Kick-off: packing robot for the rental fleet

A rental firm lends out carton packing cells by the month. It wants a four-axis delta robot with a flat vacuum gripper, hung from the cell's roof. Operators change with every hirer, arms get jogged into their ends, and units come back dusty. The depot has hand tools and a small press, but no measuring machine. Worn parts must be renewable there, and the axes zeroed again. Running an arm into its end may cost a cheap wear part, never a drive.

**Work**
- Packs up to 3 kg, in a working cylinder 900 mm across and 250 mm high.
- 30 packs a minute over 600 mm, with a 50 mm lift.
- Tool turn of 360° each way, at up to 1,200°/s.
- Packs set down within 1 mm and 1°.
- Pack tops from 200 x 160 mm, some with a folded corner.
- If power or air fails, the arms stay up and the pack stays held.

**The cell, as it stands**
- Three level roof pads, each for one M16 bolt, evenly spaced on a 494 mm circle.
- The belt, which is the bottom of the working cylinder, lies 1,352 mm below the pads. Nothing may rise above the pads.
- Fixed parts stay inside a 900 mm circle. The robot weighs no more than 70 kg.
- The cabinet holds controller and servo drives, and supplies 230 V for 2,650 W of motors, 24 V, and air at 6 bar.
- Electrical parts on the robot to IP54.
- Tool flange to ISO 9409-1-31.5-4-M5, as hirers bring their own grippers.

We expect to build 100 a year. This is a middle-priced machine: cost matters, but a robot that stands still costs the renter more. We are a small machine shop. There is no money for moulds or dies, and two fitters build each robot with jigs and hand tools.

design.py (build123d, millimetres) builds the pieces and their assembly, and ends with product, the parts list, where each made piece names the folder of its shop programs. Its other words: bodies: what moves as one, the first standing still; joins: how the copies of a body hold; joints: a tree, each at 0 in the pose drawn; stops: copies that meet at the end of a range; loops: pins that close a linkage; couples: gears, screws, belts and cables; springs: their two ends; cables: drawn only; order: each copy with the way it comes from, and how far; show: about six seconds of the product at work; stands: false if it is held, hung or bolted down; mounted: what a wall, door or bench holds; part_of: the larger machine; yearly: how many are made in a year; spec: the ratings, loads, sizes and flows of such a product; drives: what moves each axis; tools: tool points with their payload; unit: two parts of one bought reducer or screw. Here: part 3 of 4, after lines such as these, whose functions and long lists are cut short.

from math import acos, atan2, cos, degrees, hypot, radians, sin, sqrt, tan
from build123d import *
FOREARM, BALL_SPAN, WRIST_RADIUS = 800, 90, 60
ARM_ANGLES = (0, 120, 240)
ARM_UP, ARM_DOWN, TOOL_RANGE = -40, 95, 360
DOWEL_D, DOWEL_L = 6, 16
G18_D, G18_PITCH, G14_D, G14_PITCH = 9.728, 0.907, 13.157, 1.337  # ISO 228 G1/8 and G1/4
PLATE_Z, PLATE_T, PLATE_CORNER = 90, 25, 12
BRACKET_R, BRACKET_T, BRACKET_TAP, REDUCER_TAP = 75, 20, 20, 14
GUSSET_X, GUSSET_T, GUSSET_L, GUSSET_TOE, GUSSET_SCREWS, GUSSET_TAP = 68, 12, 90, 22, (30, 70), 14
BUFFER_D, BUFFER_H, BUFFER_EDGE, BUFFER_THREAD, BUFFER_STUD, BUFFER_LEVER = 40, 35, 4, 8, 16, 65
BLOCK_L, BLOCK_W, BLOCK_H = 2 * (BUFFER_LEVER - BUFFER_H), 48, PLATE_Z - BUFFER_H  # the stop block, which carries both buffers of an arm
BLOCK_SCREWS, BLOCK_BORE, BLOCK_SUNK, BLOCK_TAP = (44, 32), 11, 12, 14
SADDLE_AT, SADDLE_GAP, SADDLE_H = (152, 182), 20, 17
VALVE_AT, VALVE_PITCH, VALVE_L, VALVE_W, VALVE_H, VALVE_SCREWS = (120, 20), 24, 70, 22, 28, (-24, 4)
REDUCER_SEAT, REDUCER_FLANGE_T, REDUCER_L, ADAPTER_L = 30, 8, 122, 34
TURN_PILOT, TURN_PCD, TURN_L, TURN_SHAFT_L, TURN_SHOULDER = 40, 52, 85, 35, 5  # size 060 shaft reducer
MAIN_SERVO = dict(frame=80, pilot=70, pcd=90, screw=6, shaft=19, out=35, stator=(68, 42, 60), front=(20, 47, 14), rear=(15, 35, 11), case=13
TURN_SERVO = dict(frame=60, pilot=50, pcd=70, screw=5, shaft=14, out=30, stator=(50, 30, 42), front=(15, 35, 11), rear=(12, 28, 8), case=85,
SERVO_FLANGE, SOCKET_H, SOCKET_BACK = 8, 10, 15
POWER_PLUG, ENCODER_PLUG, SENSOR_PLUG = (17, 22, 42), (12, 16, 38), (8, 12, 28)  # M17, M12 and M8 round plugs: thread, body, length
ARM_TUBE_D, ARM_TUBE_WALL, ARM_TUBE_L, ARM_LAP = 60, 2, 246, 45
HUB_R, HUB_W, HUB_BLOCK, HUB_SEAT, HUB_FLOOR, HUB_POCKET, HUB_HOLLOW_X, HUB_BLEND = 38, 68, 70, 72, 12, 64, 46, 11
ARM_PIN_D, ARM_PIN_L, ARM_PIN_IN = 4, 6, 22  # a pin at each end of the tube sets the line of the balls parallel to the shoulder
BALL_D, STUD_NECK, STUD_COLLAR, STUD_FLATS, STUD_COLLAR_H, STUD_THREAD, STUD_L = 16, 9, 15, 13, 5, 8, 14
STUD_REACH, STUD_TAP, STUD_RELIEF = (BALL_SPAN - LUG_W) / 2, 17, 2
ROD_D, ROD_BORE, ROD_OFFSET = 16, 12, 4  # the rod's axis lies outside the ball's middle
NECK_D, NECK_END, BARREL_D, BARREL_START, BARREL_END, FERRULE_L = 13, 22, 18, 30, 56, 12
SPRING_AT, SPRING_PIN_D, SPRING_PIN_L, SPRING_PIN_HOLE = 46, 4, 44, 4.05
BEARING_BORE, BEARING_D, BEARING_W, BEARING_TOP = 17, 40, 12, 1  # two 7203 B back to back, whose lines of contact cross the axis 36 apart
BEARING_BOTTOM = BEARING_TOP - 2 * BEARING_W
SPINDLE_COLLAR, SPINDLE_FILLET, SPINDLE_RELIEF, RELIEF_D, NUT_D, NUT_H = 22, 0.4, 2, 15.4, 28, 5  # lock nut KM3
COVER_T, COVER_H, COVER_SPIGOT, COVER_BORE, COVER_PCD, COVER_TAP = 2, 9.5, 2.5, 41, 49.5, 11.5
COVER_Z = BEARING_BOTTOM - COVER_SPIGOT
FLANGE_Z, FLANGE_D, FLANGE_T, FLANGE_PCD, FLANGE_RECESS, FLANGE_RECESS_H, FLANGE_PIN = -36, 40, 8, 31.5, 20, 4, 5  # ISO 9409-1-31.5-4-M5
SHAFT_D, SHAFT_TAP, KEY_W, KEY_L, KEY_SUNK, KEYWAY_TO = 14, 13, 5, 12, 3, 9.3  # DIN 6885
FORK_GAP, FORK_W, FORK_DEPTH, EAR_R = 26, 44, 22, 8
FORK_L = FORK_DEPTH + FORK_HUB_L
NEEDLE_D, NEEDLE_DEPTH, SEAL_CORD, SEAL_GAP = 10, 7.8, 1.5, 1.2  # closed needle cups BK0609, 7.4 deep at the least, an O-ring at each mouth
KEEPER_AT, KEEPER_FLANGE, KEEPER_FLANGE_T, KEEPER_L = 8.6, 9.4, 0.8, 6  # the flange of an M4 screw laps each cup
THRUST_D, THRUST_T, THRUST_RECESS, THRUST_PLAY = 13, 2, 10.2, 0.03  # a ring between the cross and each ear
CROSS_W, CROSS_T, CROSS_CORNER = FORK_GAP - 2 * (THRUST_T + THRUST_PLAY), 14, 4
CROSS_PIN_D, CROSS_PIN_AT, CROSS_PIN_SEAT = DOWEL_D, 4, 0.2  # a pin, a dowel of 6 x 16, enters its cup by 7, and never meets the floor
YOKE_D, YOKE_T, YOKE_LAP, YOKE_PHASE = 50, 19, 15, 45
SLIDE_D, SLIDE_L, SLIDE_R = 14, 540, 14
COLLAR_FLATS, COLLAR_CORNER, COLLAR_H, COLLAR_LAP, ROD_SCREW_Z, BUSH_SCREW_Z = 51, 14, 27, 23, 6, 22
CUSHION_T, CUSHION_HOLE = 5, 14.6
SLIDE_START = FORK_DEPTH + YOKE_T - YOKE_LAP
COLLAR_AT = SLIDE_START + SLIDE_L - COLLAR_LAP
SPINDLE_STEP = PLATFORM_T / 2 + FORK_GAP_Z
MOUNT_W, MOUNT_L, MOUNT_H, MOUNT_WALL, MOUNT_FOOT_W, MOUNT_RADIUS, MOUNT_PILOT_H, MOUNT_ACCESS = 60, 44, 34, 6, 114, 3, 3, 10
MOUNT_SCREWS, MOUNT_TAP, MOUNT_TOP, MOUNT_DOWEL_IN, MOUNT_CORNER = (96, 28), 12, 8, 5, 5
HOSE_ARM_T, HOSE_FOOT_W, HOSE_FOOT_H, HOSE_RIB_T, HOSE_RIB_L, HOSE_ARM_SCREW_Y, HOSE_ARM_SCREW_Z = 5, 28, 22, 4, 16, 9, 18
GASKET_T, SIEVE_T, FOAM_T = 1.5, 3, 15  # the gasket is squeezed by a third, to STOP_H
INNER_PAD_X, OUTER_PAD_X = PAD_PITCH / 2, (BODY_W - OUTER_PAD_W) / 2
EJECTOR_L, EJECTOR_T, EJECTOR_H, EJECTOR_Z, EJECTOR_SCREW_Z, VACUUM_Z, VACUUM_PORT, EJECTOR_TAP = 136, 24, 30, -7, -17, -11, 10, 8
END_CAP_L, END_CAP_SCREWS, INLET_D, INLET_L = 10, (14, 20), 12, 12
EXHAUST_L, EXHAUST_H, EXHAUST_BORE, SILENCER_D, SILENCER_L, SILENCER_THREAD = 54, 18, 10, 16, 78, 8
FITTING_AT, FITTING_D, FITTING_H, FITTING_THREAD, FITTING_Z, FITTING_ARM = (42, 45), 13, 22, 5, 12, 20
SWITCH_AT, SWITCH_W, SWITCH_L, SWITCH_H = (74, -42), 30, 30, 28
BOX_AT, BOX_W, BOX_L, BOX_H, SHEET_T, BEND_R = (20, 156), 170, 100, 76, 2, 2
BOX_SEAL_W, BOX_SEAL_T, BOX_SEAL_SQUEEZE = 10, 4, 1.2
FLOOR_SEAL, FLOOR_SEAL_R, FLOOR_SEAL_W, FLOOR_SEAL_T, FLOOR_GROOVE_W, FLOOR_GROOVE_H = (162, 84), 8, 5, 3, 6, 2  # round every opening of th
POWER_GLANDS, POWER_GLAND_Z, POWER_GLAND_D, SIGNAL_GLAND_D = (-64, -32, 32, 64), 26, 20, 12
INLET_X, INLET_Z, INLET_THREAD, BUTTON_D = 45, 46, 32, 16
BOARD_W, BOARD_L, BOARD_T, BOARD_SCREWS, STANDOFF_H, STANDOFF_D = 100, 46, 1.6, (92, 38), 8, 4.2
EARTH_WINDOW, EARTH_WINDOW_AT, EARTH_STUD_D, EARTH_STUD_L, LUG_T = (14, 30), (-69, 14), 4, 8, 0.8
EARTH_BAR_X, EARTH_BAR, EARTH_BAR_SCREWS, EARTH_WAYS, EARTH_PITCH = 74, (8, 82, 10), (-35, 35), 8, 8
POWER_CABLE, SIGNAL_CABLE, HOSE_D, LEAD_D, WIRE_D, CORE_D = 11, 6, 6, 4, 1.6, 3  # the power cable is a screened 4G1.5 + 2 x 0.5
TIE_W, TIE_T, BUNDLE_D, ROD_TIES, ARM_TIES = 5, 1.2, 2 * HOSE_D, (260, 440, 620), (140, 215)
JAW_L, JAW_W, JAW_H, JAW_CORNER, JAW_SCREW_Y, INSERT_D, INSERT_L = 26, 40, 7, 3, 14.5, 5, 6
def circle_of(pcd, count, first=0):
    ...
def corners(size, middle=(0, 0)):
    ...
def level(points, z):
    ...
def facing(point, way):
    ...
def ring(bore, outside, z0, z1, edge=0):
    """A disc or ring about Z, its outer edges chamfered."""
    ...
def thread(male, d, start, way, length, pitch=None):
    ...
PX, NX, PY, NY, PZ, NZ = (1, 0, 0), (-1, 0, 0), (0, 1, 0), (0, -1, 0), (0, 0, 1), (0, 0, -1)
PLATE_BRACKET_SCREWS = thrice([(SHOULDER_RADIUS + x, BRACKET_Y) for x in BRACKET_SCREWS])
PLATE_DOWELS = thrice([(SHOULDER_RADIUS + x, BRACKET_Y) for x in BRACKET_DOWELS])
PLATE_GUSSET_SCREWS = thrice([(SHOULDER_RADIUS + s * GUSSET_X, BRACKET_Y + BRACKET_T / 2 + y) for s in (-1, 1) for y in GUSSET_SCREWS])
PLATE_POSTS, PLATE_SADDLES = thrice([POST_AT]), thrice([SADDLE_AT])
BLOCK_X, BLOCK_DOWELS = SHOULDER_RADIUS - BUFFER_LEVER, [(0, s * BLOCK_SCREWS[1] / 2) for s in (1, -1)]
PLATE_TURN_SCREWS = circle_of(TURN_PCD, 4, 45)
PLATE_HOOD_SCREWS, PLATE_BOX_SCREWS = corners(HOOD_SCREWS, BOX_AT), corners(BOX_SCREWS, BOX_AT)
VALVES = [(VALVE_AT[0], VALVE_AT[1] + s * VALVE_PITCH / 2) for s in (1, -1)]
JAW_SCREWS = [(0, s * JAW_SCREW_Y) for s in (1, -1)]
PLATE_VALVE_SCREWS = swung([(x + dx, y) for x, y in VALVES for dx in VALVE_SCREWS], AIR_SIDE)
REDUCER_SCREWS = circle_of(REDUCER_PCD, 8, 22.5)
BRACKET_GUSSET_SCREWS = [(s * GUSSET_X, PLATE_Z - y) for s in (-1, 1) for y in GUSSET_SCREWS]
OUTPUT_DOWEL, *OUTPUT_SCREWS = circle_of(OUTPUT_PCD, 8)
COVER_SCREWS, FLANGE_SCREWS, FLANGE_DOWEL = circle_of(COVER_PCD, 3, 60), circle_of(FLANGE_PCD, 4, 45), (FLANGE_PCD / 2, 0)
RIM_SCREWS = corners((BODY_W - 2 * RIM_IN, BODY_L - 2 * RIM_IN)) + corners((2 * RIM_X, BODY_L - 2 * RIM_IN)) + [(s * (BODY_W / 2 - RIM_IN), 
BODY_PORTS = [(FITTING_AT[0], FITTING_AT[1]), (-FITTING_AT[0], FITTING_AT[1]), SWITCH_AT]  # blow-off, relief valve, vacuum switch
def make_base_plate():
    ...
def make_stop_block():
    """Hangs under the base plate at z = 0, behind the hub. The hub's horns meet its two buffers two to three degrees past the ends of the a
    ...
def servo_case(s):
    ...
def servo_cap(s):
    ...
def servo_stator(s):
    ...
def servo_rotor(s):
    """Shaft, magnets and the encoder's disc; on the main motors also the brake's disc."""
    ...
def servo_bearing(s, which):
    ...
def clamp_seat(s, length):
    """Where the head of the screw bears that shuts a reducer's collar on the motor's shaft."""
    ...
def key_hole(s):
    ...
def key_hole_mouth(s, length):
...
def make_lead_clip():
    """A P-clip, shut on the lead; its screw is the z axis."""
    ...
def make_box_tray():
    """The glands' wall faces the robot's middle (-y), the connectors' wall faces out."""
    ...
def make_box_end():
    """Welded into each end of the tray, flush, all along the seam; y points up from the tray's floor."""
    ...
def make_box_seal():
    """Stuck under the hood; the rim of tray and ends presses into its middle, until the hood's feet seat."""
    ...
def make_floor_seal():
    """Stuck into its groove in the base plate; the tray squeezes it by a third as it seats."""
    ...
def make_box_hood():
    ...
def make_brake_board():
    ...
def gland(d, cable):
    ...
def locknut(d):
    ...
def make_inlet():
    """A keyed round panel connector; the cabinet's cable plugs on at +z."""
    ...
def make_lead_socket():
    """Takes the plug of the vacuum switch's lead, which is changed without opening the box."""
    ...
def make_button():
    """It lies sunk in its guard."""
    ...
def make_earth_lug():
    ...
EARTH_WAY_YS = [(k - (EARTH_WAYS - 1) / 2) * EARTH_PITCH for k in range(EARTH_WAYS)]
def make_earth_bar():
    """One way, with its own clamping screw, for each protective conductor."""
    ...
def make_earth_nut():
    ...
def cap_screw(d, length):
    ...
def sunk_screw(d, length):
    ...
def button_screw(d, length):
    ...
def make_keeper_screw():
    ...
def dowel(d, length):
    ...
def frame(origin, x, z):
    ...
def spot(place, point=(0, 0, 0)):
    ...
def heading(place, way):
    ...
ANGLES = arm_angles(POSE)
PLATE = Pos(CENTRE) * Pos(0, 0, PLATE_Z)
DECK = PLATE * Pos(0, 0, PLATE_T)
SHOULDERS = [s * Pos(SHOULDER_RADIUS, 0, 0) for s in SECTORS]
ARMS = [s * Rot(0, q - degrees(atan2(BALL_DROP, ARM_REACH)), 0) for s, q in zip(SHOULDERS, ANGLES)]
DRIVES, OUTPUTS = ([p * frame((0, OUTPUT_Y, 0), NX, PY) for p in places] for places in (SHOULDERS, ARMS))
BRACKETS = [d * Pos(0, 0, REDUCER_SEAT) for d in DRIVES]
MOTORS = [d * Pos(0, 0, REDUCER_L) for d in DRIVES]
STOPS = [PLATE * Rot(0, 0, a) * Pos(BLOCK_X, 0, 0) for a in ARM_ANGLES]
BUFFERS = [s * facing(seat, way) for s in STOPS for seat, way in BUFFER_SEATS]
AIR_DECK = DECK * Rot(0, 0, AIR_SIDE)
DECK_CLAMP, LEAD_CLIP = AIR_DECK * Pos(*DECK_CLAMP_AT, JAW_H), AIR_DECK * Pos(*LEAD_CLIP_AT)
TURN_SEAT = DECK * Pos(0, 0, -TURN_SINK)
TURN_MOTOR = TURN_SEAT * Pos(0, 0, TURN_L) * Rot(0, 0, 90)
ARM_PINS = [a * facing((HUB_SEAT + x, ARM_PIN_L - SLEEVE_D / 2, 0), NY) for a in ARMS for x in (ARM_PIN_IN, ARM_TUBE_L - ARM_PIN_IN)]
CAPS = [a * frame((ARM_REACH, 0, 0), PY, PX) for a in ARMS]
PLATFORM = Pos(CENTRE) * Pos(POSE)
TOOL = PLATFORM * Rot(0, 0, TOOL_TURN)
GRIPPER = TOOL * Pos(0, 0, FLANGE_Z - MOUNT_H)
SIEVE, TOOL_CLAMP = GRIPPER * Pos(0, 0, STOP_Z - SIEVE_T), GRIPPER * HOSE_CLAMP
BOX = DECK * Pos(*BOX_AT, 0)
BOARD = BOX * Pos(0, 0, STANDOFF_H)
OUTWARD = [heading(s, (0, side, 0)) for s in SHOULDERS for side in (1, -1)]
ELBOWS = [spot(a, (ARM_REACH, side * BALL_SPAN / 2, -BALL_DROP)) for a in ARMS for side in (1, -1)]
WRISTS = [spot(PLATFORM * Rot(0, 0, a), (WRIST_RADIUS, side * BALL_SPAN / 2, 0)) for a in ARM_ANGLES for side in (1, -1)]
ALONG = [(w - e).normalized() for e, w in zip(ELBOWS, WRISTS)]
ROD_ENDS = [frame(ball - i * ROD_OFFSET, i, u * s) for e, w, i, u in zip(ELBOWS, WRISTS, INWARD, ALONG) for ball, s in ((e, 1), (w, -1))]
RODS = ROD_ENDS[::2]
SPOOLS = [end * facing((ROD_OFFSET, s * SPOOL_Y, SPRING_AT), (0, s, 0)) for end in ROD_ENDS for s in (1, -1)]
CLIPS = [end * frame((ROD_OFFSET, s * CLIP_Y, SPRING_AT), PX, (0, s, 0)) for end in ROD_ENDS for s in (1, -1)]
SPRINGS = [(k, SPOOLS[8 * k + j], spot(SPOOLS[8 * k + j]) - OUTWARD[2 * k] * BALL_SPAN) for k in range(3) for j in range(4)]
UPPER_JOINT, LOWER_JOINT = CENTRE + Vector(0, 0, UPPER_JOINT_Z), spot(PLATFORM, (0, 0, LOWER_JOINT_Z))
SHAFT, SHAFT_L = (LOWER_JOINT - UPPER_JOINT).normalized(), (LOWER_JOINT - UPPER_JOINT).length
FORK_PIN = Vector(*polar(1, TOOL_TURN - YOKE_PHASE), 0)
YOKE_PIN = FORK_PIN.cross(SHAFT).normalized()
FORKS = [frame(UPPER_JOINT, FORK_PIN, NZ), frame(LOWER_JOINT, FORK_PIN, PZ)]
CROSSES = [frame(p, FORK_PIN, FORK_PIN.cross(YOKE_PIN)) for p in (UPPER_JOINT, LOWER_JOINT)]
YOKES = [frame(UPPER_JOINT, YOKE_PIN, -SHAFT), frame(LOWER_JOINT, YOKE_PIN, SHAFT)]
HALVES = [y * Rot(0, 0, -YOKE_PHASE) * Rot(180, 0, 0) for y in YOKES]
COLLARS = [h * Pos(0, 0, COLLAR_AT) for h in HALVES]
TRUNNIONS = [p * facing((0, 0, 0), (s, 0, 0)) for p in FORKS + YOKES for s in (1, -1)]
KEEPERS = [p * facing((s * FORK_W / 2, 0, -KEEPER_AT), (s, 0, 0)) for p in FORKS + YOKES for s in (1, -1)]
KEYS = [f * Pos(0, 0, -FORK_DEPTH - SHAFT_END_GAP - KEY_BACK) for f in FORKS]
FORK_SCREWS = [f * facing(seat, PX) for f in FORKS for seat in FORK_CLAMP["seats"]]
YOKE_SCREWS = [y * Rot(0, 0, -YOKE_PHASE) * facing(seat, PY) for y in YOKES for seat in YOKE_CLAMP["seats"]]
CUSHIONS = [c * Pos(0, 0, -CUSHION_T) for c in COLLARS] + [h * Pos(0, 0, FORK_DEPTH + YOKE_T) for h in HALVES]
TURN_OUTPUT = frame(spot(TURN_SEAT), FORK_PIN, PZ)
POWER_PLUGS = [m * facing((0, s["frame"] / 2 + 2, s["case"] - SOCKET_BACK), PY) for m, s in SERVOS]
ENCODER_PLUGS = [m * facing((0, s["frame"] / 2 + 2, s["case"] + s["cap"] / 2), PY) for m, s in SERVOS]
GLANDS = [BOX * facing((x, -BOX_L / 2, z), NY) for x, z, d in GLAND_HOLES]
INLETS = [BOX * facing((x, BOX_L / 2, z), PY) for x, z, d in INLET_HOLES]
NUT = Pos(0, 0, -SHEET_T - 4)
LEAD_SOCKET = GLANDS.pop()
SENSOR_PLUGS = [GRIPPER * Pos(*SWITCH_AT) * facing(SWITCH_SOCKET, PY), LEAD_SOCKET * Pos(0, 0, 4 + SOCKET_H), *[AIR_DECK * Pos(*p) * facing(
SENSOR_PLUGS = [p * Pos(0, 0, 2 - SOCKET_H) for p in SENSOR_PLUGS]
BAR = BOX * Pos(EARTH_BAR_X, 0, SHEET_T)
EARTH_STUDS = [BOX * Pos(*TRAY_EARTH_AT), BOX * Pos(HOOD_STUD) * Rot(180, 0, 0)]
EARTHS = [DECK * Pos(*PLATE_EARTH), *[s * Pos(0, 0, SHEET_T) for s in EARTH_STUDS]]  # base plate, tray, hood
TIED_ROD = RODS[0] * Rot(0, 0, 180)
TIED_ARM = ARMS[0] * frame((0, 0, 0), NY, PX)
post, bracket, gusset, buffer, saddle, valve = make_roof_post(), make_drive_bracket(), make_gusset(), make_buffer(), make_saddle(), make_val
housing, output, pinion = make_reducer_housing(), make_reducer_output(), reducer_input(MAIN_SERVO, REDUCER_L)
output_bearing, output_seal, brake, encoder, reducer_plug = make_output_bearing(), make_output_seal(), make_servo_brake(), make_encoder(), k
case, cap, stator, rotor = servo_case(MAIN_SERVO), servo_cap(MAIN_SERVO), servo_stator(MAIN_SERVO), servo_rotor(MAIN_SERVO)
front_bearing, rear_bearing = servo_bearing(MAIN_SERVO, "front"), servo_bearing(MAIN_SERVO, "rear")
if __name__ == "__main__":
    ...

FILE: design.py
    power_plug, encoder_plug = plug(POWER_PLUG, POWER_CABLE), plug(ENCODER_PLUG, SIGNAL_CABLE)
    hub, arm_tube, elbow_cap, stud = make_arm_hub(), make_arm_tube(), make_elbow_cap(), make_ball_stud()
    rod_end, rod_tube, liner, spool, spring = make_rod_end(), make_rod_tube(), make_liner(), make_spool(), make_spring()
    fork, cross, needle, cross_seal, yoke, key = make_fork(), make_cross(), make_needle_bearing(), o_ring(CROSS_PIN_D), make_yoke(), keyseat(0)
    slide_rod, collar, bush, cushion = make_slide_rod(), make_collar(), make_slide_bush(), make_cushion()
    stop_block, arm_pin, box_end, sensor_plug = make_stop_block(), dowel(ARM_PIN_D, ARM_PIN_L), make_box_end(), plug(SENSOR_PLUG, LEAD_D)
    inner_ring, outer_ring, inlet, inner_pad, outer_pad = bearing_ring(True), bearing_ring(False), make_inlet(), make_inner_pad(), make_outer_pad()
    large_gland, small_gland, lead_gland = gland(POWER_GLAND_D, POWER_CABLE), gland(SIGNAL_GLAND_D, SIGNAL_CABLE), gland(SIGNAL_GLAND_D, LEAD_D)
    ferrule, thrust_ring, keeper, jaw, insert = make_ferrule(), make_thrust_ring(), make_keeper_screw(), make_hose_clip(), ring(4, INSERT_D, -INSERT_L, 0)
    nuts = {d: locknut(d) for d in (SIGNAL_GLAND_D, BUTTON_D, POWER_GLAND_D, INLET_THREAD)}
    rod_tie, arm_tie, standoff = tie(ROD_D), tie(ARM_TUBE_D), ring(3, STANDOFF_D, 0, STANDOFF_H)
    pin, spring_pin, e_clip = dowel(DOWEL_D, DOWEL_L), make_spring_pin(), make_e_clip()
    m = {size: cap_screw(*size) for size in ((16, 50), (8, 40), (6, 55), (6, 35), (6, 25), (6, 20), (5, 30), (5, 20), (5, 16), (5, 14), (4, 35), (4, 30), (4, 25), (4, 20), (4, 10), (4, 8), (3, 25), (3, 6))}
    sunk_m3, long_m3, sunk_m5, button_m4, button_m3 = sunk_screw(3, 10), sunk_screw(3, 20), sunk_screw(5, 30), button_screw(4, 6), button_screw(3, 4)
    button_m6, long_m4, cap_m3 = button_screw(6, 30), button_screw(4, 12), button_screw(3, 16)
    earth_lug, earth_stud, earth_nut = make_earth_lug(), ring(0, EARTH_STUD_D, 0, EARTH_STUD_L), make_earth_nut()
    FLIP = Rot(180, 0, 0)
    assembly = Compound(children=[
        PLATE * make_base_plate(),  # Base plate-1
        *[DECK * Pos(*p) * post for p in PLATE_POSTS],  # Roof post
        *[PLATE * Pos(*p) * FLIP * m[16, 50] for p in PLATE_POSTS],  # Post screw
        *[b * bracket for b in BRACKETS],  # Drive bracket
        *[PLATE * Pos(*p, -DOWEL_L / 2) * pin for p in PLATE_DOWELS],  # Bracket dowel
        *[DECK * Pos(*p) * m[8, 40] for p in PLATE_BRACKET_SCREWS],  # Bracket screw
        *[b * frame((s * GUSSET_X, PLATE_Z, 0), PZ, PX) * gusset for b in BRACKETS for s in (1, -1)],  # Gusset
        *[DECK * Pos(*p) * m[6, 35] for p in PLATE_GUSSET_SCREWS],  # Gusset top screw
        *[b * Pos(*p, -BRACKET_T) * FLIP * button_m6 for b in BRACKETS for p in BRACKET_GUSSET_SCREWS],  # Gusset side screw
        *[s * stop_block for s in STOPS],  # Stop block
        *[s * Pos(*p, -DOWEL_L / 2) * pin for s in STOPS for p in BLOCK_DOWELS],  # Stop dowel
        *[s * Pos(*p, BLOCK_SUNK - BLOCK_H) * FLIP * m[6, 55] for s in STOPS for p in corners(BLOCK_SCREWS)],  # Stop screw
        *[p * buffer for p in BUFFERS],  # Buffer
        *[d * housing for d in DRIVES],  # Reducer housing
        *[d * output for d in OUTPUTS],  # Reducer output
        *[d * pinion for d in DRIVES],  # Reducer input
        *[d * facing(clamp_seat(MAIN_SERVO, REDUCER_L), NY) * m[5, 16] for d in DRIVES],  # Clamp screw
        *[d * key_hole_mouth(MAIN_SERVO, REDUCER_L) * reducer_plug for d in DRIVES],  # Reducer plug
        *[d * output_bearing for d in DRIVES],  # Reducer output bearing
        *[d * output_seal for d in DRIVES],  # Reducer lip seal
        *[b * Pos(*p, REDUCER_FLANGE_T) * m[5, 20] for b in BRACKETS for p in REDUCER_SCREWS],  # Reducer screw
        *[p * case for p in MOTORS],  # Servo case
        *[p * cap for p in MOTORS],  # Servo cap
        *[p * stator for p in MOTORS],  # Servo stator
        *[p * rotor for p in MOTORS],  # Servo rotor
        *[p * front_bearing for p in MOTORS],  # Servo front bearing
        *[p * rear_bearing for p in MOTORS],  # Servo rear bearing
        *[p * brake for p in MOTORS],  # Servo brake
        *[p * Pos(0, 0, MAIN_SERVO["case"]) * encoder for p in MOTORS],  # Servo encoder
        *[p * Pos(*q, SERVO_FLANGE) * m[6, 20] for p in MOTORS for q in circle_of(MAIN_SERVO["pcd"], 4, 45)],  # Servo screw
        TURN_SEAT * make_turn_reducer_housing(),  # Turn reducer housing-1
        TURN_OUTPUT * make_turn_reducer_output(),  # Turn reducer output-1
        TURN_SEAT * reducer_input(TURN_SERVO, TURN_L),  # Turn reducer input-1
        TURN_SEAT * facing(clamp_seat(TURN_SERVO, TURN_L), NY) * cap_screw(*TURN_SERVO["clamp"]),  # Turn clamp screw-1
        TURN_SEAT * key_hole_mouth(TURN_SERVO, TURN_L) * key_plug(TURN_SERVO),  # Turn reducer plug-1
        *[PLATE * Pos(*p) * FLIP * sunk_m5 for p in PLATE_TURN_SCREWS],  # Turn reducer screw
        TURN_MOTOR * servo_case(TURN_SERVO),  # Turn servo case-1
        TURN_MOTOR * servo_cap(TURN_SERVO),  # Turn servo cap-1
        TURN_MOTOR * servo_stator(TURN_SERVO),  # Turn servo stator-1
        TURN_MOTOR * servo_rotor(TURN_SERVO),  # Turn servo rotor-1
        TURN_MOTOR * servo_bearing(TURN_SERVO, "front"),  # Turn servo front bearing-1
        TURN_MOTOR * servo_bearing(TURN_SERVO, "rear"),  # Turn servo rear bearing-1
        TURN_MOTOR * Pos(0, 0, TURN_SERVO["case"]) * encoder,  # Turn servo encoder-1
        *[TURN_MOTOR * Pos(*q, SERVO_FLANGE) * m[5, 20] for q in circle_of(TURN_SERVO["pcd"], 4, 45)],  # Turn servo screw
        *[p * power_plug for p in POWER_PLUGS],  # Power plug
        *[p * encoder_plug for p in ENCODER_PLUGS],  # Encoder plug
        *[a * hub for a in ARMS],  # Arm hub
        *[o * Pos(*OUTPUT_DOWEL, -DOWEL_L / 2) * pin for o in OUTPUTS],  # Hub dowel
        *[o * Pos(*p, -HUB_FLOOR) * FLIP * m[6, 20] for o in OUTPUTS for p in OUTPUT_SCREWS],  # Hub screw
        *[a * frame((HUB_SEAT, 0, 0), NY, PX) * arm_tube for a in ARMS],  # Arm tube
        *[c * elbow_cap for c in CAPS],  # Elbow cap
        *[p * arm_pin for p in ARM_PINS],  # Arm pin
        *[frame(p, PZ, o) * stud for p, o in zip(ELBOWS + WRISTS, OUTWARD * 2)],  # Ball stud
        *[r * rod_tube for r in RODS],  # Rod tube
        *[e * rod_end for e in ROD_ENDS],  # Rod end

        *[e * Pos(0, 0, BARREL_END) * ferrule for e in ROD_ENDS],  # Ferrule
        *[e * facing((ROD_OFFSET, 0, 0), PX) * liner for e in ROD_ENDS],  # Liner
        *[e * facing((ROD_OFFSET, 0, SPRING_AT), PY) * spring_pin for e in ROD_ENDS],  # Spring pin
        *[s * spool for s in SPOOLS],  # Spool
        *[c * e_clip for c in CLIPS],  # Spool clip
        *[frame(spot(s), heading(s, PZ).cross(OUTWARD[2 * k]), -OUTWARD[2 * k]) * Pos(0, 0, (BALL_SPAN - SPRING_L) / 2) * spring for k, s, far in SPRINGS],  # Spring
        PLATFORM * make_platform(),  # Platform-1
        *[PLATFORM * Pos(0, 0, z) * outer_ring for z in (BEARING_TOP - BEARING_W, BEARING_BOTTOM)],  # Spindle bearing outer
        *[PLATFORM * Pos(0, 0, z) * inner_ring for z in (BEARING_TOP - BEARING_W, BEARING_BOTTOM)],  # Spindle bearing inner
        PLATFORM * Pos(0, 0, COVER_Z) * make_bearing_cover(),  # Bearing cover-1
        *[PLATFORM * Pos(*p, COVER_Z - COVER_H) * FLIP * long_m3 for p in COVER_SCREWS],  # Cover screw
        TOOL * make_spindle(),  # Spindle-1
        TOOL * Pos(0, 0, BEARING_TOP) * make_spindle_nut(),  # Spindle nut-1
        Pos(UPPER_JOINT) * Pos(0, 0, FORK_L) * make_shaft_spacer(),  # Shaft spacer-1
        *[k * key for k in KEYS],  # Key
        *[f * fork for f in FORKS],  # Fork
        *[p * m[6, 25] for p in FORK_SCREWS],  # Fork screw
        *[c * cross for c in CROSSES],  # Cross
        *[t * needle for t in TRUNNIONS],  # Needle bearing
        *[t * Pos(0, 0, CROSS_PIN_AT) * pin for t in TRUNNIONS],  # Cross pin
        *[t * Pos(0, 0, CROSS_W / 2) * thrust_ring for t in TRUNNIONS],  # Thrust ring
        *[t * Pos(0, 0, (FORK_GAP - SEAL_GAP - THRUST_PLAY) / 2) * cross_seal for t in TRUNNIONS],  # Cross seal
        *[p * keeper for p in KEEPERS],  # Keeper screw
        *[y * yoke for y in YOKES],  # Yoke
        *[p * m[5, 30] for p in YOKE_SCREWS],  # Yoke screw
        *[h * Rot(0, 0, a) * Pos(SLIDE_R, 0, SLIDE_START) * slide_rod for h in HALVES for a in (0, 180)],  # Slide rod
        *[c * collar for c in COLLARS],  # Collar
        *[c * Pos(*p) * bush for c in COLLARS for p in COLLAR_BUSHES],  # Slide bush
        *[p * cushion for p in CUSHIONS],  # Cushion
        *[c * facing(p, -Vector(w)) * button_m4 for c in COLLARS for p, w in ROD_SCREW_SEATS],  # Rod screw
        *[c * facing(p, -Vector(w)) * button_m3 for c in COLLARS for p, w in BUSH_SCREW_SEATS],  # Bush screw
        GRIPPER * make_gripper_mount(),  # Gripper mount-1
        TOOL * Pos(*FLANGE_DOWEL, FLANGE_Z - MOUNT_DOWEL_IN) * dowel(FLANGE_PIN, 2 * MOUNT_DOWEL_IN),  # Flange dowel-1
        *[TOOL * Pos(*p, FLANGE_Z - MOUNT_TOP) * FLIP * m[5, 14] for p in FLANGE_SCREWS],  # Flange screw
        GRIPPER * make_hose_arm(),  # Hose arm-1
        *[GRIPPER * facing(p, PX) * Pos(0, 0, HOSE_ARM_T) * long_m4 for p in HOSE_ARM_SCREWS],  # Hose arm screw
        *[TOOL_CLAMP * Pos(*p) * insert for p in JAW_SCREWS],  # Hose arm insert
        *[p * jaw for p in (TOOL_CLAMP, DECK_CLAMP * Rot(0, 180, 0), DECK_CLAMP)],  # Hose clip
        *[TOOL_CLAMP * Pos(*p, JAW_H) * long_m4 for p in JAW_SCREWS],  # Hose clip screw
        *[DECK_CLAMP * Pos(*p, JAW_H) * m[4, 20] for p in JAW_SCREWS],  # Deck clamp screw
        LEAD_CLIP * make_lead_clip(),  # Lead clip-1
        LEAD_CLIP * Pos(0, 0, 2 * TIE_T) * m[4, 10],  # Lead clip screw-1
        GRIPPER * make_gripper_body(),  # Gripper body-1
        *[GRIPPER * Pos(*p, MOUNT_WALL) * m[5, 16] for p in corners(MOUNT_SCREWS)],  # Mount screw
        SIEVE * Pos(0, 0, SIEVE_T) * make_gasket(),  # Gasket-1
        SIEVE * make_suction_plate(),  # Suction plate-1
        *[SIEVE * Pos(*p) * FLIP * sunk_m3 for p in RIM_SCREWS],  # Plate screw
        *[SIEVE * Rot(0, 0, a) * Pos(INNER_PAD_X, 0, -FOAM_T) * inner_pad for a in (0, 180)],  # Inner pad
        *[SIEVE * Rot(0, 0, a) * Pos(OUTER_PAD_X, 0, -FOAM_T) * outer_pad for a in (0, 180)],  # Outer pad
        GRIPPER * make_ejector(),  # Ejector-1
        GRIPPER * make_ejector_cap(),  # Ejector cap-1
        *[GRIPPER * facing(p, NX) * Pos(0, 0, END_CAP_L) * cap_m3 for p in EJECTOR_CAP_SCREWS],  # Ejector cap screw
        GRIPPER * facing((EJECTOR_L / 2, EJECTOR_Y, EJECTOR_Z), PX) * make_ejector_inlet(),  # Ejector inlet-1
        GRIPPER * make_exhaust_block(),  # Ejector exhaust-1
        GRIPPER * facing((EJECTOR_L / 2 - EXHAUST_L, EJECTOR_Y, EXHAUST_Z), NX) * make_silencer(),  # Ejector silencer-1
        *[GRIPPER * facing(p, NZ) * Pos(0, 0, EXHAUST_H) * m[3, 25] for p in EXHAUST_SCREWS],  # Exhaust screw
        GRIPPER * facing(VACUUM_AT, NY) * Pos(0, 0, 0.6) * o_ring(VACUUM_PORT + 2),  # Ejector O-ring-1
        *[GRIPPER * facing(p, NY) * Pos(0, 0, EJECTOR_T) * m[4, 30] for p in EJECTOR_SCREWS],  # Ejector screw
        GRIPPER * Pos(*BODY_PORTS[0]) * make_fitting(),  # Blow-off fitting-1
        GRIPPER * Pos(*BODY_PORTS[1]) * make_relief_valve(),  # Relief valve-1
        GRIPPER * Pos(*SWITCH_AT) * make_vacuum_switch(),  # Vacuum switch-1
        *[TIED_ROD * Pos(0, 0, z) * rod_tie for z in ROD_TIES],  # Rod tie
        *[TIED_ARM * Pos(0, 0, z) * arm_tie for z in ARM_TIES],  # Arm tie
        AIR_DECK * Pos(*VALVES[0]) * valve,  # Vacuum valve-1
        AIR_DECK * Pos(*VALVES[1]) * valve,  # Solenoid valve-1
        *[p * sensor_plug for p in SENSOR_PLUGS],  # Sensor plug
        *[DECK * Pos(*p, VALVE_H) * m[4, 35] for p in PLATE_VALVE_SCREWS],  # Valve screw
        *[DECK * Rot(0, 0, a) * Pos(*SADDLE_AT) * saddle for a in ARM_ANGLES],  # Cable saddle
        *[DECK * Pos(*p, SADDLE_H) * m[4, 25] for p in PLATE_SADDLES],  # Saddle screw
        BOX * make_box_tray(),  # Box tray-1
        *[BOX * Rot(0, 0, a) * frame((BOX_W / 2 - SHEET_T, 0, SHEET_T), PY, PX) * box_end for a in (0, 180)],  # Box end
        BOX * make_box_hood(),  # Box hood-1
        BOX * Pos(0, 0, BOX_H - BOX_SEAL_SQUEEZE) * make_box_seal(),  # Box seal-1
        BOX * Pos(0, 0, -FLOOR_GROOVE_H) * make_floor_seal(),  # Floor seal-1
        *[DECK * Pos(*p, SHEET_T) * m[4, 10] for p in PLATE_BOX_SCREWS],  # Tray screw
        *[DECK * Pos(*p, SHEET_T) * m[4, 10] for p in PLATE_HOOD_SCREWS],  # Hood screw
        *[e * earth_lug for e in EARTHS],  # Earth lug
        EARTHS[0] * Pos(0, 0, LUG_T) * m[4, 8],  # Earth screw-1
        BAR * make_earth_bar(),  # Earth bar-1
        *[BAR * Pos(0, y, EARTH_BAR[2]) * m[4, 20] for y in EARTH_BAR_SCREWS],  # Earth bar screw
        *[s * earth_stud for s in EARTH_STUDS],  # Earth stud
        *[e * Pos(0, 0, LUG_T) * earth_nut for e in EARTHS[1:]],  # Earth nut
        *[BOX * Pos(*p) * standoff for p in corners(BOARD_SCREWS)],  # Standoff
        BOARD * make_brake_board(),  # Brake board-1
        *[BOARD * Pos(*p, BOARD_T) * m[3, 6] for p in corners(BOARD_SCREWS)],  # Board screw
        *[g * large_gland for g in GLANDS[:4]],  # Power gland
        *[g * NUT * nuts[POWER_GLAND_D] for g in GLANDS[:4]],  # Power gland nut
        *[g * small_gland for g in GLANDS[4:8]],  # Signal gland
        *[g * lead_gland for g in GLANDS[8:]],  # Lead gland
        LEAD_SOCKET * make_lead_socket(),  # Lead socket-1
        *[g * NUT * nuts[SIGNAL_GLAND_D] for g in (*GLANDS[4:], LEAD_SOCKET)],  # Signal gland nut
        INLETS[0] * inlet,  # Power connector-1
        INLETS[1] * inlet,  # Signal connector-1
        *[p * NUT * nuts[INLET_THREAD] for p in INLETS[:2]],  # Connector nut
        INLETS[2] * make_button(),  # Brake release button-1
        INLETS[2] * NUT * nuts[BUTTON_D],  # Button nut-1
    ])


# ================================================================ the product
def copies(name, count, group=0):
    """The names of count copies; with group, those of the second, third ... lot of so many."""
    return [f"{name}-{group * count + k + 1}" for k in range(count)]


def each(names, number):
    return [f"{name}-{number}" for name in names]


def made(name, material, finish, **more):
    return {name: {"folder": name.lower().replace(" ", "_"), "material": material, "finish": finish, **more}}


def bought(name, what, finish=None, grams=None, material=None, **more):
    return {name: {k: v for k, v in dict(bought=what, finish=finish, grams=grams, material=material, **more).items() if v}}


ALU, ALU_HARD, ALU_SHEET = "aluminium 6061-T6", "aluminium 7075-T6", "aluminium 5052-H32"
BLACK, BRIGHT, CARBON = "#17181a anodised aluminium", "aluminium", "#121314 plastic"
REDUCER = "planetary reducer, size 090 flange output, 30:1, 130 N m rated, 230 N m in acceleration, 390 N m in an emergency stop, 3 arcmin"
TURN_REDUCER = "planetary reducer, size 060, 10:1, 15 N m, taper roller output bearings for 3 kN axial, shaft notched to order"
SERVO = "AC servo motor 230 V 750 W, 2.39 N m, 3000 rpm, 80 frame, with 24 V brake, thermal protector and batteryless absolute encoder"
SMALL_SERVO = "AC servo motor 230 V 400 W, 1.27 N m, 3000 rpm, 60 frame, with thermal protector and batteryless absolute encoder"
EJECTOR = "multi-stage vacuum ejector, 6 bar, 300 l/min, with non-return flap"
SPINDLE_BEARING = "angular contact ball bearing 7203 B 2RS, 17 x 40 x 12, C0 5.5 kN, matched for light preload"
VALVE = "2/2 solenoid valve, {}, 24 V 2.5 W, 0 to 8 bar, 6 mm push-in ports, M8 socket"
PORT_THREAD = [thread(True, G18_D, (0, 0, 0), NZ, FITTING_THREAD, G18_PITCH)]


def motor_threads(s, length):
    return [thread(False, s["screw"], p, NZ, 15) for p in level(circle_of(s["pcd"], 4, 45), length)]


def clamp_thread(s, length):
    x, _, z = clamp_seat(s, length)
    return [thread(False, s["clamp"][0], (x, 0.5, z), PY, 0.7 * s["shaft"])]


def servo_pieces(prefix, what, s, grams):
    socket = s["frame"] / 2 + SOCKET_H
    return (bought(f"{prefix} case", what, BRIGHT, grams[0], "aluminium", threads=[thread(True, POWER_PLUG[0], (0, socket, s["case"] - SOCKET_BACK), NY, SOCKET_H, 1)])
            | bought(f"{prefix} cap", what, "black plastic", grams[1], "PBT", threads=[thread(True, ENCODER_PLUG[0], (0, socket, s["case"] + s["cap"] / 2), NY, SOCKET_H, 1)])
            | bought(f"{prefix} stator", what, "copper", grams[2], "steel") | bought(f"{prefix} rotor", what, "steel", grams[3], "steel")
            | bought(f"{prefix} front bearing", what, "steel", grams[4], "steel") | bought(f"{prefix} rear bearing", what, "steel", grams[5], "steel")
            | bought(f"{prefix} encoder", what, "green plastic", 40, "PBT"))


pieces = {}
for entry in (
    made("Base plate", ALU, BRIGHT), made("Roof post", ALU, BRIGHT), made("Drive bracket", ALU, BRIGHT), made("Gusset", ALU, BRIGHT), made("Stop block", ALU, BRIGHT),
    made("Arm hub", ALU, BLACK), made("Elbow cap", ALU, BLACK), made("Rod end", ALU_HARD, BLACK), made("Ferrule", ALU, BLACK), made("Liner", "acetal (POM)", "white plastic"),
    made("Ball stud", "stainless steel 420", "stainless steel", threads=[thread(True, STUD_THREAD, (0, 0, -STUD_REACH - STUD_L), PZ, STUD_L - STUD_RELIEF)]),
    made("Spring pin", "stainless steel 303", "stainless steel"), made("Spool", "acetal (POM)", "black plastic"), made("Cushion", "rubber NBR", "black rubber"),
    made("Platform", ALU_HARD, BLACK), made("Bearing cover", ALU, BLACK), made("Shaft spacer", "stainless steel 303", "stainless steel"),
    made("Spindle", "stainless steel 303", "stainless steel", threads=[thread(True, BEARING_BORE, (0, 0, BEARING_TOP), PZ, SPINDLE_STEP - BEARING_TOP)]),
    made("Fork", ALU_HARD, BLACK), made("Yoke", ALU_HARD, BLACK), made("Cross", "stainless steel 303", "stainless steel"), made("Collar", ALU, BLACK),
    made("Thrust ring", "acetal (POM)", "black plastic"), made("Hose arm", "PA12", "black plastic"), made("Hose clip", "PA12", "black plastic"), made("Floor seal", "foam", "black rubber"),
    made("Slide rod", "stainless steel 304", "#242628 chrome"), made("Gripper mount", ALU, BRIGHT), made("Gripper body", ALU, "#1b2430 anodised aluminium"),
    made("Gasket", "foam", "black rubber"), made("Suction plate", ALU_SHEET, BLACK), made("Inner pad", "foam", "black rubber"), made("Outer pad", "foam", "black rubber"),
    *[made(name, ALU_SHEET, "#c4cbcb paint") for name in ("Box tray", "Box end", "Box hood")], made("Box seal", "foam", "black rubber"), made("Brake board", "FR4", "green plastic"),
    bought("Arm tube", f"ground carbon fibre tube {ARM_TUBE_D} x {ARM_TUBE_D - 2 * ARM_TUBE_WALL}, cut to {ARM_TUBE_L} and drilled {ARM_PIN_D} at each end", CARBON, 139, "carbon fibre"),
    bought("Rod tube", f"roll-wrapped carbon fibre tube {ROD_D} x {ROD_BORE}, cut to {FOREARM - 2 * BARREL_END}", CARBON, 94, "carbon fibre"),
    made("Spring", "stainless spring steel 301", "stainless steel", flexible=True),
    bought("Reducer housing", REDUCER, "#8d9196 paint", 2000, "steel", threads=motor_threads(MAIN_SERVO, REDUCER_L)),
    bought("Reducer output", REDUCER, "steel", 1550, "steel", threads=[thread(False, 6, p, PZ, 11) for p in level(OUTPUT_SCREWS, 0)]),
    bought("Reducer input", REDUCER, "steel", 130, "steel", threads=clamp_thread(MAIN_SERVO, REDUCER_L)), bought("Reducer output bearing", REDUCER, "steel", 300, "steel"),
    bought("Reducer lip seal", REDUCER, "black rubber", 15, "rubber NBR"),
    bought("Turn reducer housing", TURN_REDUCER, "#8d9196 paint", 650, "steel", threads=motor_threads(TURN_SERVO, TURN_L) + [thread(False, 5, p, PZ, 12) for p in level(PLATE_TURN_SCREWS, 0)]),
    bought("Turn reducer output", TURN_REDUCER, "steel", 400, "steel", threads=[thread(False, 5, (0, 0, -TURN_SHAFT_L), PZ, SHAFT_TAP)]),
    bought("Turn reducer input", TURN_REDUCER, "steel", 80, "steel", threads=clamp_thread(TURN_SERVO, TURN_L)),
    *[bought(name, f"rubber blanking plug for a hole of {key_hole(s):g} mm", "black rubber", None, "rubber NBR") for name, s in (("Reducer plug", MAIN_SERVO), ("Turn reducer plug", TURN_SERVO))],
    servo_pieces("Servo", SERVO, MAIN_SERVO, (850, 70, 1050, 780, 105, 45)), bought("Servo brake", SERVO, "blackened steel", 500, "steel"),
    servo_pieces("Turn servo", SMALL_SERVO, TURN_SERVO, (340, 40, 450, 330, 45, 22)),
    bought("Power plug", "M17 servo power plug, keyed, 3 phases + earth + brake pair, 14 A", "chrome", 45, "zinc", threads=[thread(False, POWER_PLUG[0], (0, 0, 0), PZ, SOCKET_H - 2, 1)]),
    bought("Encoder plug", "M12 encoder plug, keyed, 8 poles", "black plastic", 20, "PA6", threads=[thread(False, ENCODER_PLUG[0], (0, 0, 0), PZ, SOCKET_H - 2, 1)]),
    bought("Buffer", "polyurethane buffer 40 x 35, 90 Shore A, 0.8 kN/mm, with M8 stud", "#c98a2c plastic", 75, "polyurethane", threads=[thread(True, BUFFER_THREAD, (0, 0, 0), PZ, BUFFER_STUD)]),
    bought("Spindle bearing outer", SPINDLE_BEARING, "steel", 40, "hardened steel"), bought("Spindle bearing inner", SPINDLE_BEARING, "steel", 25, "hardened steel"),
    bought("Spindle nut", "lock nut KM3, M17 x 1", "blackened steel", 13, "steel", threads=[thread(False, BEARING_BORE, (0, 0, 0), PZ, NUT_H)]),
    bought("Slide bush", "wrapped plain bush ISO 3547 14 x 16 x 20, PTFE on bronze, runs dry to 1.8 MPa m/s", "#3a3c3e plastic", 7, "bronze"), bought("Cross seal", "ORING 6x1.5"),
    bought("Needle bearing", "drawn cup needle bearing BK0609, closed end", "steel", 2.6, "steel"), bought("Key", "parallel key DIN 6885 A 5 x 5 x 12", "steel", 2, "steel"),
    bought("Cross pin", "hardened dowel pin ISO 8734 6 x 16", "steel", 3.5, "hardened steel"),
    bought("Keeper screw", "flanged button head screw ISO 7380-2 M4 x 6", "stainless steel", 1.3, "stainless steel", threads=[thread(True, 4, (0, 0, 0), NZ, KEEPER_L)]),
    bought("Ejector", EJECTOR, "#8e1a26 plastic", 120, "PA6", threads=[thread(False, 3, p, way, 8) for points, way in ((EXHAUST_SCREWS, PZ), (EJECTOR_CAP_SCREWS, PX)) for p in points]),
    bought("Ejector cap", "end cap of the ejector", "#4a4f52 plastic", 10, "PA6"), bought("Ejector inlet", EJECTOR, "brass", 6, "brass"),
    bought("Ejector exhaust", "exhaust adapter of the ejector, G1/4", "#1d3f7a plastic", 20, "PA6", threads=[thread(False, G14_D, (EJECTOR_L / 2 - EXHAUST_L, EJECTOR_Y, EXHAUST_Z), PX, SILENCER_THREAD + 2, G14_PITCH)]),
    bought("Ejector silencer", "porous plastic silencer G1/4", "#c9ccd0 plastic", 10, "HDPE", threads=[thread(True, G14_D, (0, 0, 0), NZ, SILENCER_THREAD, G14_PITCH)]), bought("Ejector O-ring", "ORING 12x1.5"),
    bought("Blow-off fitting", "push-in swivel throttle G1/8 for 6 mm hose, with sealing ring", "#20324e plastic", 12, "brass", threads=PORT_THREAD),
    bought("Relief valve", "pressure relief valve G1/8, opens at 0.3 bar, tight under vacuum, with sealing ring", "#20324e plastic", 14, "brass", threads=PORT_THREAD),
    bought("Vacuum switch", "vacuum switch 24 V, G1/8, PNP output, M8 socket", "#c98b82 plastic", 40, "ABS", threads=[*PORT_THREAD, thread(True, SENSOR_PLUG[0], SWITCH_SOCKET, NY, SOCKET_H, 1)]),
    *[bought(name, VALVE.format(rest), BRIGHT, 110, "aluminium", threads=[thread(True, SENSOR_PLUG[0], VALVE_SOCKET, PX, SOCKET_H, 1)]) for name, rest in (("Vacuum valve", "normally open"), ("Solenoid valve", "normally closed"))],
    bought("Sensor plug", "M8 plug, keyed, 3 poles", "black plastic", 6, "PA6", threads=[thread(False, SENSOR_PLUG[0], (0, 0, 0), PZ, SOCKET_H - 2, 1)]),
    bought("Lead socket", "M8 panel socket, keyed, 3 poles, M12 x 1.5 fixing", "chrome", 12, "brass", threads=[thread(True, SIGNAL_GLAND_D, (0, 0, 0), NZ, 8, 1.5), thread(True, SENSOR_PLUG[0], (0, 0, 4), PZ, SOCKET_H, 1)]),
    bought("Lead clip", "P-clip for 4 mm cable", "black plastic", 1, "PA6"), bought("Earth bar", "brass earth bar, 8 ways, 4 mm2", "brass", 50, "brass"),
    bought("Rod tie", "double-loop cable tie 4.8 mm, short", "black plastic", 1, "PA6"), bought("Arm tie", "double-loop cable tie 4.8 mm, long", "black plastic", 2, "PA6"),
    bought("Cable saddle", "twin cable clamp 11 and 6 mm", "black plastic", 6, "PA6"),
    bought("Power gland", "EMC cable gland M20 x 1.5, 7 to 13 mm, with contact spring for the screen", "chrome", 35, "brass", threads=[thread(True, POWER_GLAND_D, (0, 0, 0), NZ, 8, 1.5)]),
    *[bought(name, f"cable gland M12 x 1.5, {grip}", "black plastic", 5, "PA6", threads=[thread(True, SIGNAL_GLAND_D, (0, 0, 0), NZ, 8, 1.5)]) for name, grip in (("Signal gland", "3.5 to 7 mm"), ("Lead gland", "2 to 5 mm"))],
    *[bought(name, f"serrated locknut M{d} x 1.5", "brass", d / 3, "brass", threads=[thread(False, d, (0, 0, 0), PZ, 4, 1.5)]) for name, d in (("Power gland nut", POWER_GLAND_D), ("Signal gland nut", SIGNAL_GLAND_D), ("Connector nut", INLET_THREAD))],
    *[bought(name, what, "chrome", 70, "zinc", threads=[thread(True, INLET_THREAD, (0, 0, 0), NZ, 10, 1.5)])
      for name, what in (("Power connector", "round panel connector M32, keyed, 13 poles, 400 V 16 A"), ("Signal connector", "round panel connector M32, keyed, 37 poles, 50 V 5 A"))],
    bought("Brake release button", "momentary push button M16 with guard, 24 V 3 A", "#d8b21c plastic", 12, "PA6", threads=[thread(True, BUTTON_D, (0, 0, 0), NZ, 10, 1)]),
    bought("Button nut", "locknut M16 x 1", "brass", 5, "brass", threads=[thread(False, BUTTON_D, (0, 0, 0), PZ, 4, 1)]),
    bought("Earth lug", "tinned serrated ring terminal M4, 1.5 mm2, set with contact paste", "#c9ccd0 chrome", None, "copper"), bought("Standoff", "STANDOFF M3x8"), bought("Rod screw", "ISO7380 M4x6", "stainless steel"),
    *[bought(name, size) for name, size in {
        "Post screw": "ISO4762 M16x50", "Bracket screw": "ISO4762 M8x40", "Gusset top screw": "ISO4762 M6x35", "Gusset side screw": "ISO7380 M6x30",
        "Reducer screw": "ISO4762 M5x20", "Servo screw": "ISO4762 M6x20", "Turn reducer screw": "ISO10642 M5x30", "Turn servo screw": "ISO4762 M5x20",
        "Clamp screw": "ISO4762 M5x16", "Turn clamp screw": "ISO4762 M4x12", "Exhaust screw": "ISO4762 M3x25", "Ejector cap screw": "ISO7380 M3x16", "Stop screw": "ISO4762 M6x55", "Stop dowel": "ISO2338 6x16", "Arm pin": "ISO2338 4x6",
        "Hub screw": "ISO4762 M6x20", "Cover screw": "ISO10642 M3x20", "Fork screw": "ISO4762 M6x25", "Yoke screw": "ISO4762 M5x30", "Bush screw": "ISO7380 M3x4",
        "Flange screw": "ISO4762 M5x14", "Mount screw": "ISO4762 M5x16", "Plate screw": "ISO10642 M3x10", "Ejector screw": "ISO4762 M4x30",
        "Hose arm screw": "ISO7380 M4x12", "Hose arm insert": "INSERT M4x6", "Hose clip screw": "ISO7380 M4x12", "Deck clamp screw": "ISO4762 M4x20", "Lead clip screw": "ISO4762 M4x10",
        "Valve screw": "ISO4762 M4x35", "Saddle screw": "ISO4762 M4x25", "Tray screw": "ISO4762 M4x10", "Hood screw": "ISO4762 M4x10", "Board screw": "ISO4762 M3x6", "Earth bar screw": "ISO4762 M4x20",
        "Bracket dowel": "ISO2338 6x16", "Hub dowel": "ISO2338 6x16", "Flange dowel": "ISO2338 5x10", "Spool clip": "DIN6799 3.2", "Earth screw": "ISO4762 M4x8", "Earth stud": "STUD M4x8", "Earth nut": "ISO4032 M4"}.items()],
):
    pieces |= entry


RODS_NAMED = [f"rod {k}{side}" for k in (1, 2, 3) for side in "ab"]
SERVO_PARTS = ["case", "cap", "stator", "rotor", "front bearing", "rear bearing", "encoder"]


def forearm(k):
    return [f"Rod tube-{k + 1}", *copies("Rod end", 2, k), *copies("Ferrule", 2, k), *copies("Liner", 2, k), *copies("Spring pin", 2, k), *copies("Spool", 4, k), *copies("Spool clip", 4, k)]


def upper_arm(k):
    return [*each(["Arm hub", "Arm tube", "Elbow cap"], k + 1), *copies("Ball stud", 2, k), *copies("Arm pin", 2, k)]


def half_shaft(k):
    return [*each(["Yoke", "Collar", "Cushion"], k + 1), f"Cushion-{k + 3}", *copies("Needle bearing", 2, k + 2), *copies("Keeper screw", 2, k + 2),
            *[c for name in ("Yoke screw", "Slide rod", "Slide bush", "Rod screw", "Bush screw") for c in copies(name, 2, k)]]


def on_cross(name, k):
    return copies(name, 2, k) + copies(name, 2, k + 2)


def keyed_fork(k):
    return [*each(["Key", "Fork", "Fork screw"], k + 1), *copies("Needle bearing", 2, k), *copies("Keeper screw", 2, k)]


pads = copies("Inner pad", 2) + copies("Outer pad", 2)
gripper = [*pads, *each(["Gripper mount", "Flange dowel", "Gripper body", "Gasket", "Suction plate", "Ejector", "Ejector cap", "Ejector inlet", "Ejector exhaust", "Ejector silencer", "Ejector O-ring",
                         "Blow-off fitting", "Relief valve", "Vacuum switch", "Sensor plug", "Hose arm", "Hose clip"], 1),
           *copies("Flange screw", 4), *copies("Mount screw", 4), *copies("Plate screw", len(RIM_SCREWS)), *copies("Ejector cap screw", 4),
           *[c for name in ("Ejector screw", "Exhaust screw", "Hose arm screw", "Hose arm insert", "Hose clip screw") for c in copies(name, 2)]]
bodies = {
    "base": ["Base plate-1"],
    **{f"arm {k + 1}": [*upper_arm(k), *each(["Reducer output", "Hub dowel"], k + 1), *copies("Hub screw", 7, k), *copies("Arm tie", len(ARM_TIES) * (k == 0))] for k in range(3)},
    **{f"rotor {k}": each(["Servo rotor", "Reducer input", "Clamp screw"], k) for k in (1, 2, 3)},
    **{name: forearm(k) + copies("Spring", 4 * (k % 2 == 0), k // 2) + copies("Rod tie", len(ROD_TIES) * (k == 0)) for k, name in enumerate(RODS_NAMED)},
    "platform": [*each(["Platform", "Bearing cover"], 1), *copies("Ball stud", 6, 1), *copies("Spindle bearing outer", 2), *copies("Cover screw", 3)],
    "rotor 4": each(["Turn servo rotor", "Turn reducer input", "Turn clamp screw"], 1),
    "drive fork": ["Turn reducer output-1", "Shaft spacer-1", *keyed_fork(0)],
    **{name: [f"Cross-{k + 1}", *on_cross("Cross pin", k), *on_cross("Thrust ring", k), *on_cross("Cross seal", k)] for k, name in enumerate(("upper cross", "lower cross"))},
    "upper shaft": half_shaft(0), "lower shaft": half_shaft(1),
    "tool": ["Spindle-1", "Spindle nut-1", *copies("Spindle bearing inner", 2), *keyed_fork(1), *gripper],
}

joins = [
    *[[c, f"Drive bracket-{k + 1}", "press"] for k in range(3) for c in copies("Bracket dowel", 2, k)],
    *[[f"Hub dowel-{k}", f"Arm hub-{k}", "press"] for k in (1, 2, 3)], *[[c, f"Stop block-{k + 1}", "press"] for k in range(3) for c in copies("Stop dowel", 2, k)],
    *[[c, f"{end}-{k + 1}", "press"] for k in range(3) for c, end in zip(copies("Arm pin", 2, k), ("Arm hub", "Elbow cap"))],
    *[[f"Servo rotor-{k}", f"Reducer input-{k}", "clamp"] for k in (1, 2, 3)], ["Turn servo rotor-1", "Turn reducer input-1", "clamp"],
    *[[f"Reducer plug-{k}", f"Reducer housing-{k}", "press"] for k in (1, 2, 3)], ["Turn reducer plug-1", "Turn reducer housing-1", "press"],
    *[[f"Arm tube-{k}", f"{end}-{k}", "glue"] for k in (1, 2, 3) for end in ("Arm hub", "Elbow cap")],  # epoxy; pinned while it is wet

    *[[f"Rod tube-{k + 1}", c, "glue"] for k in range(6) for c in copies("Rod end", 2, k) + copies("Ferrule", 2, k)],  # cured in a jig, whose two balls set the length and whose pegs in the spring pins' holes set the cups in line
    *[[f"{name}-{k + 1}", f"Rod end-{k + 1}", how] for k in range(12) for name, how in (("Liner", "press"), ("Spring pin", "glue"))],
    *[[c, "Platform-1", "press"] for c in copies("Spindle bearing outer", 2)], *[[c, "Spindle-1", "press"] for c in copies("Spindle bearing inner", 2)],
    *[[c, holder, "press"] for k, holder in enumerate(("Fork-1", "Fork-2", "Yoke-1", "Yoke-2")) for c in copies("Needle bearing", 2, k)],
    *[[c, f"Cross-{k + 1}", "press"] for k in range(2) for c in on_cross("Cross pin", k)],
    *[[c, f"{end}-{k + 1}", how] for k in range(2) for c in copies("Slide rod", 2, k) for end, how in (("Yoke", "clamp"), ("Collar", "glue"))],
    ["Fork-1", "Turn reducer output-1", "clamp"], ["Fork-2", "Spindle-1", "clamp"],
    *[[c, holder, "glue"] for c, holder in zip(copies("Cushion", 4), copies("Collar", 2) + copies("Yoke", 2))],
    *[[c, "Box tray-1", "weld"] for c in copies("Box end", 2)],  # TIG, from outside
    ["Box seal-1", "Box hood-1", "glue"], ["Floor seal-1", "Base plate-1", "glue"], *[[c, "Hose arm-1", "press"] for c in copies("Hose arm insert", 2)],
    *[[c, f"Collar-{k + 1}", "press"] for k in range(2) for c in copies("Slide bush", 2, k)],
    ["Flange dowel-1", "Gripper mount-1", "press"], *[[c, "Suction plate-1", "glue"] for c in pads],
    *[[c, "Rod tube-1", "tie"] for c in copies("Rod tie", len(ROD_TIES))], *[[c, "Arm tube-1", "tie"] for c in copies("Arm tie", len(ARM_TIES))],
    *[[c, "Box tray-1", "press"] for c in copies("Standoff", 4)], ["Earth stud-1", "Box tray-1", "press"], ["Earth stud-2", "Box hood-1", "press"],
    # Thread locker. Every screw gets it; only those on moving links are listed
    *[[c, f"{holder}-{k + 1}", "glue"] for name, count, holder, lots in (("Ball stud", 2, "Elbow cap", 3), ("Hub screw", 7, "Reducer output", 3), ("Rod screw", 2, "Collar", 2), ("Bush screw", 2, "Collar", 2),
                                                                        ("Fork screw", 1, "Fork", 2), ("Yoke screw", 2, "Yoke", 2), ("Spindle nut", 1, "Spindle", 1), ("Hose arm screw", 2, "Gripper mount", 1),
                                                                        ("Cover screw", 3, "Platform", 1), ("Flange screw", 4, "Spindle", 1), ("Mount screw", 4, "Gripper body", 1),
                                                                        ("Plate screw", len(RIM_SCREWS), "Gripper body", 1), ("Ejector screw", 2, "Gripper body", 1))
      for k in range(lots) for c in copies(name, count, k)],
    *[[c, "Platform-1", "glue"] for c in copies("Ball stud", 6, 1)],
    *[[c, holder, "glue"] for k, holder in enumerate(("Fork-1", "Fork-2", "Yoke-1", "Yoke-2")) for c in copies("Keeper screw", 2, k)],
]


def joint(name, kind, on, moves, at, axis, **more):
    return {"name": name, "type": kind, "on": on, "moves": moves, "at": list(at), "axis": list(axis), **more}


STROKE = (COLLAR_AT + COLLAR_H + CUSHION_T + FORK_DEPTH + YOKE_T - SHAFT_L, 2 * (COLLAR_AT - CUSHION_T) - SHAFT_L)  # collar on the yoke's cushion, cushion on cushion
# The shoulders' ranges hold each for itself, and end two to three degrees before a buffer. The controller keeps the platform within the working cylinder, 640 to 890 under them;
# in every mode, single-axis jog too, it also works out the telescope's length, and stops 20 before either end. Should that fail, the telescope ends on its cushions and
# stalls the drives: screws through its rods and in the notches of both shafts hold it together.
joints = [
    *[joint(f"shoulder {k + 1}", "hinge", "base", f"arm {k + 1}", spot(SHOULDERS[k]), OUTWARD[2 * k], range=[ARM_UP - q, ARM_DOWN - q]) for k, q in enumerate(ANGLES)],
    *[joint(f"motor {k + 1}", "hinge", "base", f"rotor {k + 1}", spot(MOTORS[k]), OUTWARD[2 * k]) for k in range(3)],
    *[joint(f"elbow {name[4:]}", "ball", f"arm {k // 2 + 1}", name, ELBOWS[k], ALONG[k]) for k, name in enumerate(RODS_NAMED)],
    joint("wrist 1a", "ball", "rod 1a", "platform", WRISTS[0], ALONG[0]),
    joint("axis 4", "hinge", "base", "drive fork", UPPER_JOINT, PZ, range=[-TOOL_RANGE, TOOL_RANGE]),
    joint("motor 4", "hinge", "base", "rotor 4", spot(TURN_MOTOR), PZ),
    joint("upper fork pins", "hinge", "drive fork", "upper cross", UPPER_JOINT, FORK_PIN),
    joint("upper yoke pins", "hinge", "upper cross", "upper shaft", UPPER_JOINT, YOKE_PIN),
    joint("telescope", "slide", "upper shaft", "lower shaft", spot(COLLARS[0]), SHAFT, range=list(STROKE)),
    joint("lower yoke pins", "hinge", "lower shaft", "lower cross", LOWER_JOINT, YOKE_PIN),
    joint("spindle", "hinge", "platform", "tool", spot(PLATFORM, (0, 0, BEARING_TOP - BEARING_W)), PZ),
]
loops = [*[{"type": "ball", "between": [name, "platform"], "at": list(WRISTS[k])} for k, name in enumerate(RODS_NAMED) if k],
         *[{"between": ["lower cross", "tool"], "at": list(spot(t, (0, 0, (FORK_W + FORK_GAP) / 4))), "axis": list(FORK_PIN)} for t in TRUNNIONS[2:4]]]


# ---------------------------------------------------------------- cables and hoses
def run(body, place, *points, start=None, end=None):
    """Points of a cable on one body, each with the way that the cable passes it."""
    path = [Vector(p) for p in points]
    ways = [(b - a).normalized() for a, b in zip(path, path[1:])]
    ways = [Vector(start or ways[0]), *[(a + b).normalized() for a, b in zip(ways, ways[1:])], Vector(end or ways[-1])]
    return [[body, list(spot(place, p)), list(heading(place, w))] for p, w in zip(path, ways)]


def straight(body, place, point, way, length):
    return run(body, place, point, Vector(point) + Vector(way) * length)


def cable(d, finish, *runs):
    return {"d": d, "finish": finish, "through": [p for r in runs for p in r]}


def via(body, place, point, way):
    return [[body, list(spot(place, point)), list(heading(place, Vector(way).normalized()))]]


def course(body, place, *stations):
    """Stations of a cable, each a point and a way."""
    return [p for point, way in stations for p in via(body, place, point, way)]


def into_box(k):
    return straight("base", GLANDS[k], (0, 0, 30), NZ, 40)


def to_inlet(k, x, y):
    return straight("base", INLETS[k], (x, y, -13), PZ, 10)


def to_bar(way):
    y = EARTH_WAY_YS[way]
    return via("base", BAR, (-32, y, 20), PX) + straight("base", BAR, (-5, y, EARTH_BAR[2] / 2), PX, 8)


def out_of(plug_place, size):
    return straight("base", plug_place, (0, 0, size[2] - 11), PZ, 11)


def from_motor(k, plugs, size, side, rise):
    """Out of the motor's plug, up over the edge of the plate and through its saddle."""
    sector = DECK * Rot(0, 0, ARM_ANGLES[k])
    return out_of(plugs[k], size) + via("base", sector, rise, (-1, -1.3, 0)) + straight("base", sector, (SADDLE_AT[0] + side * SADDLE_GAP / 2, SADDLE_AT[1] + 6, SADDLE_H / 2), NY, 12)


# For motors 1 to 4: the gland, the way over the base plate, and the place in the connector.
POWER_RUNS = [(3, [((156, 77, 18), NY), ((120, 41, 24), NX)], (6, 6)), (1, [((-165, 53, 14), PX), ((-47, 40, 14), PX)], (-6, 6)), (2, [((58, -160, 14), PY), ((56, -20, 36), PY)], (6, -6)),
              (0, [((-112, 0, 110), NZ), ((-78, 18, 50), (1, 0.6, -0.7))], (-6, -6))]
ENCODER_RUNS = [(7, [((160, 110, 22), (0, -1, 0.4)), ((120, 46, 56), NX)], (8, 0)), (4, [((-150, 74, 26), (1, 0, 0.3)), ((-70, 52, 58), PX)], (-8, 0)),
                (6, [((38, -170, 24), PY), ((40, 0, 58), PY)], (4, 7)), (5, [((-93, 24, 172), (0, 1, -0.5)), ((-45, 46, 112), (0.6, 0, -1)), ((-20, 52, 78), (0.3, 0.2, -1))], (-4, 7))]
VALVE_RUNS = [[((44, 30, 24), (-0.4, 1, 0.5))], [((38, 4, 16), PY), ((28, 44, 18), (-0.4, 1, 0.2))]]  # each valve's lead, to a gland of its own
EARTH_CORES = [(4, [((48, -22, 28), NX), ((29, -8, 26), PY)]), (1, []), (0, []), (2, [])]  # the way of the earth bar, and how the core gets there
ELBOW_LOOP = [(455, 88, -125), (480, 110, -172), (530, 130, -240), (548, 145, -305), (518, 160, -378), (445, 168, -408), (372, 172, -375), (345, 170, -295), (360, 155, -225), (395, 140, -198), (422, 128, -222)]
# From the clamp on the base to the arm's first tie, in the sector's frame. The loop is 360 long; the lowest arm takes 280.
SHOULDER_LOOP = [(244, -114, 120), (278, -130, 82), (246, -104, 44), (218, -72, 10), (262, -56, -18)]
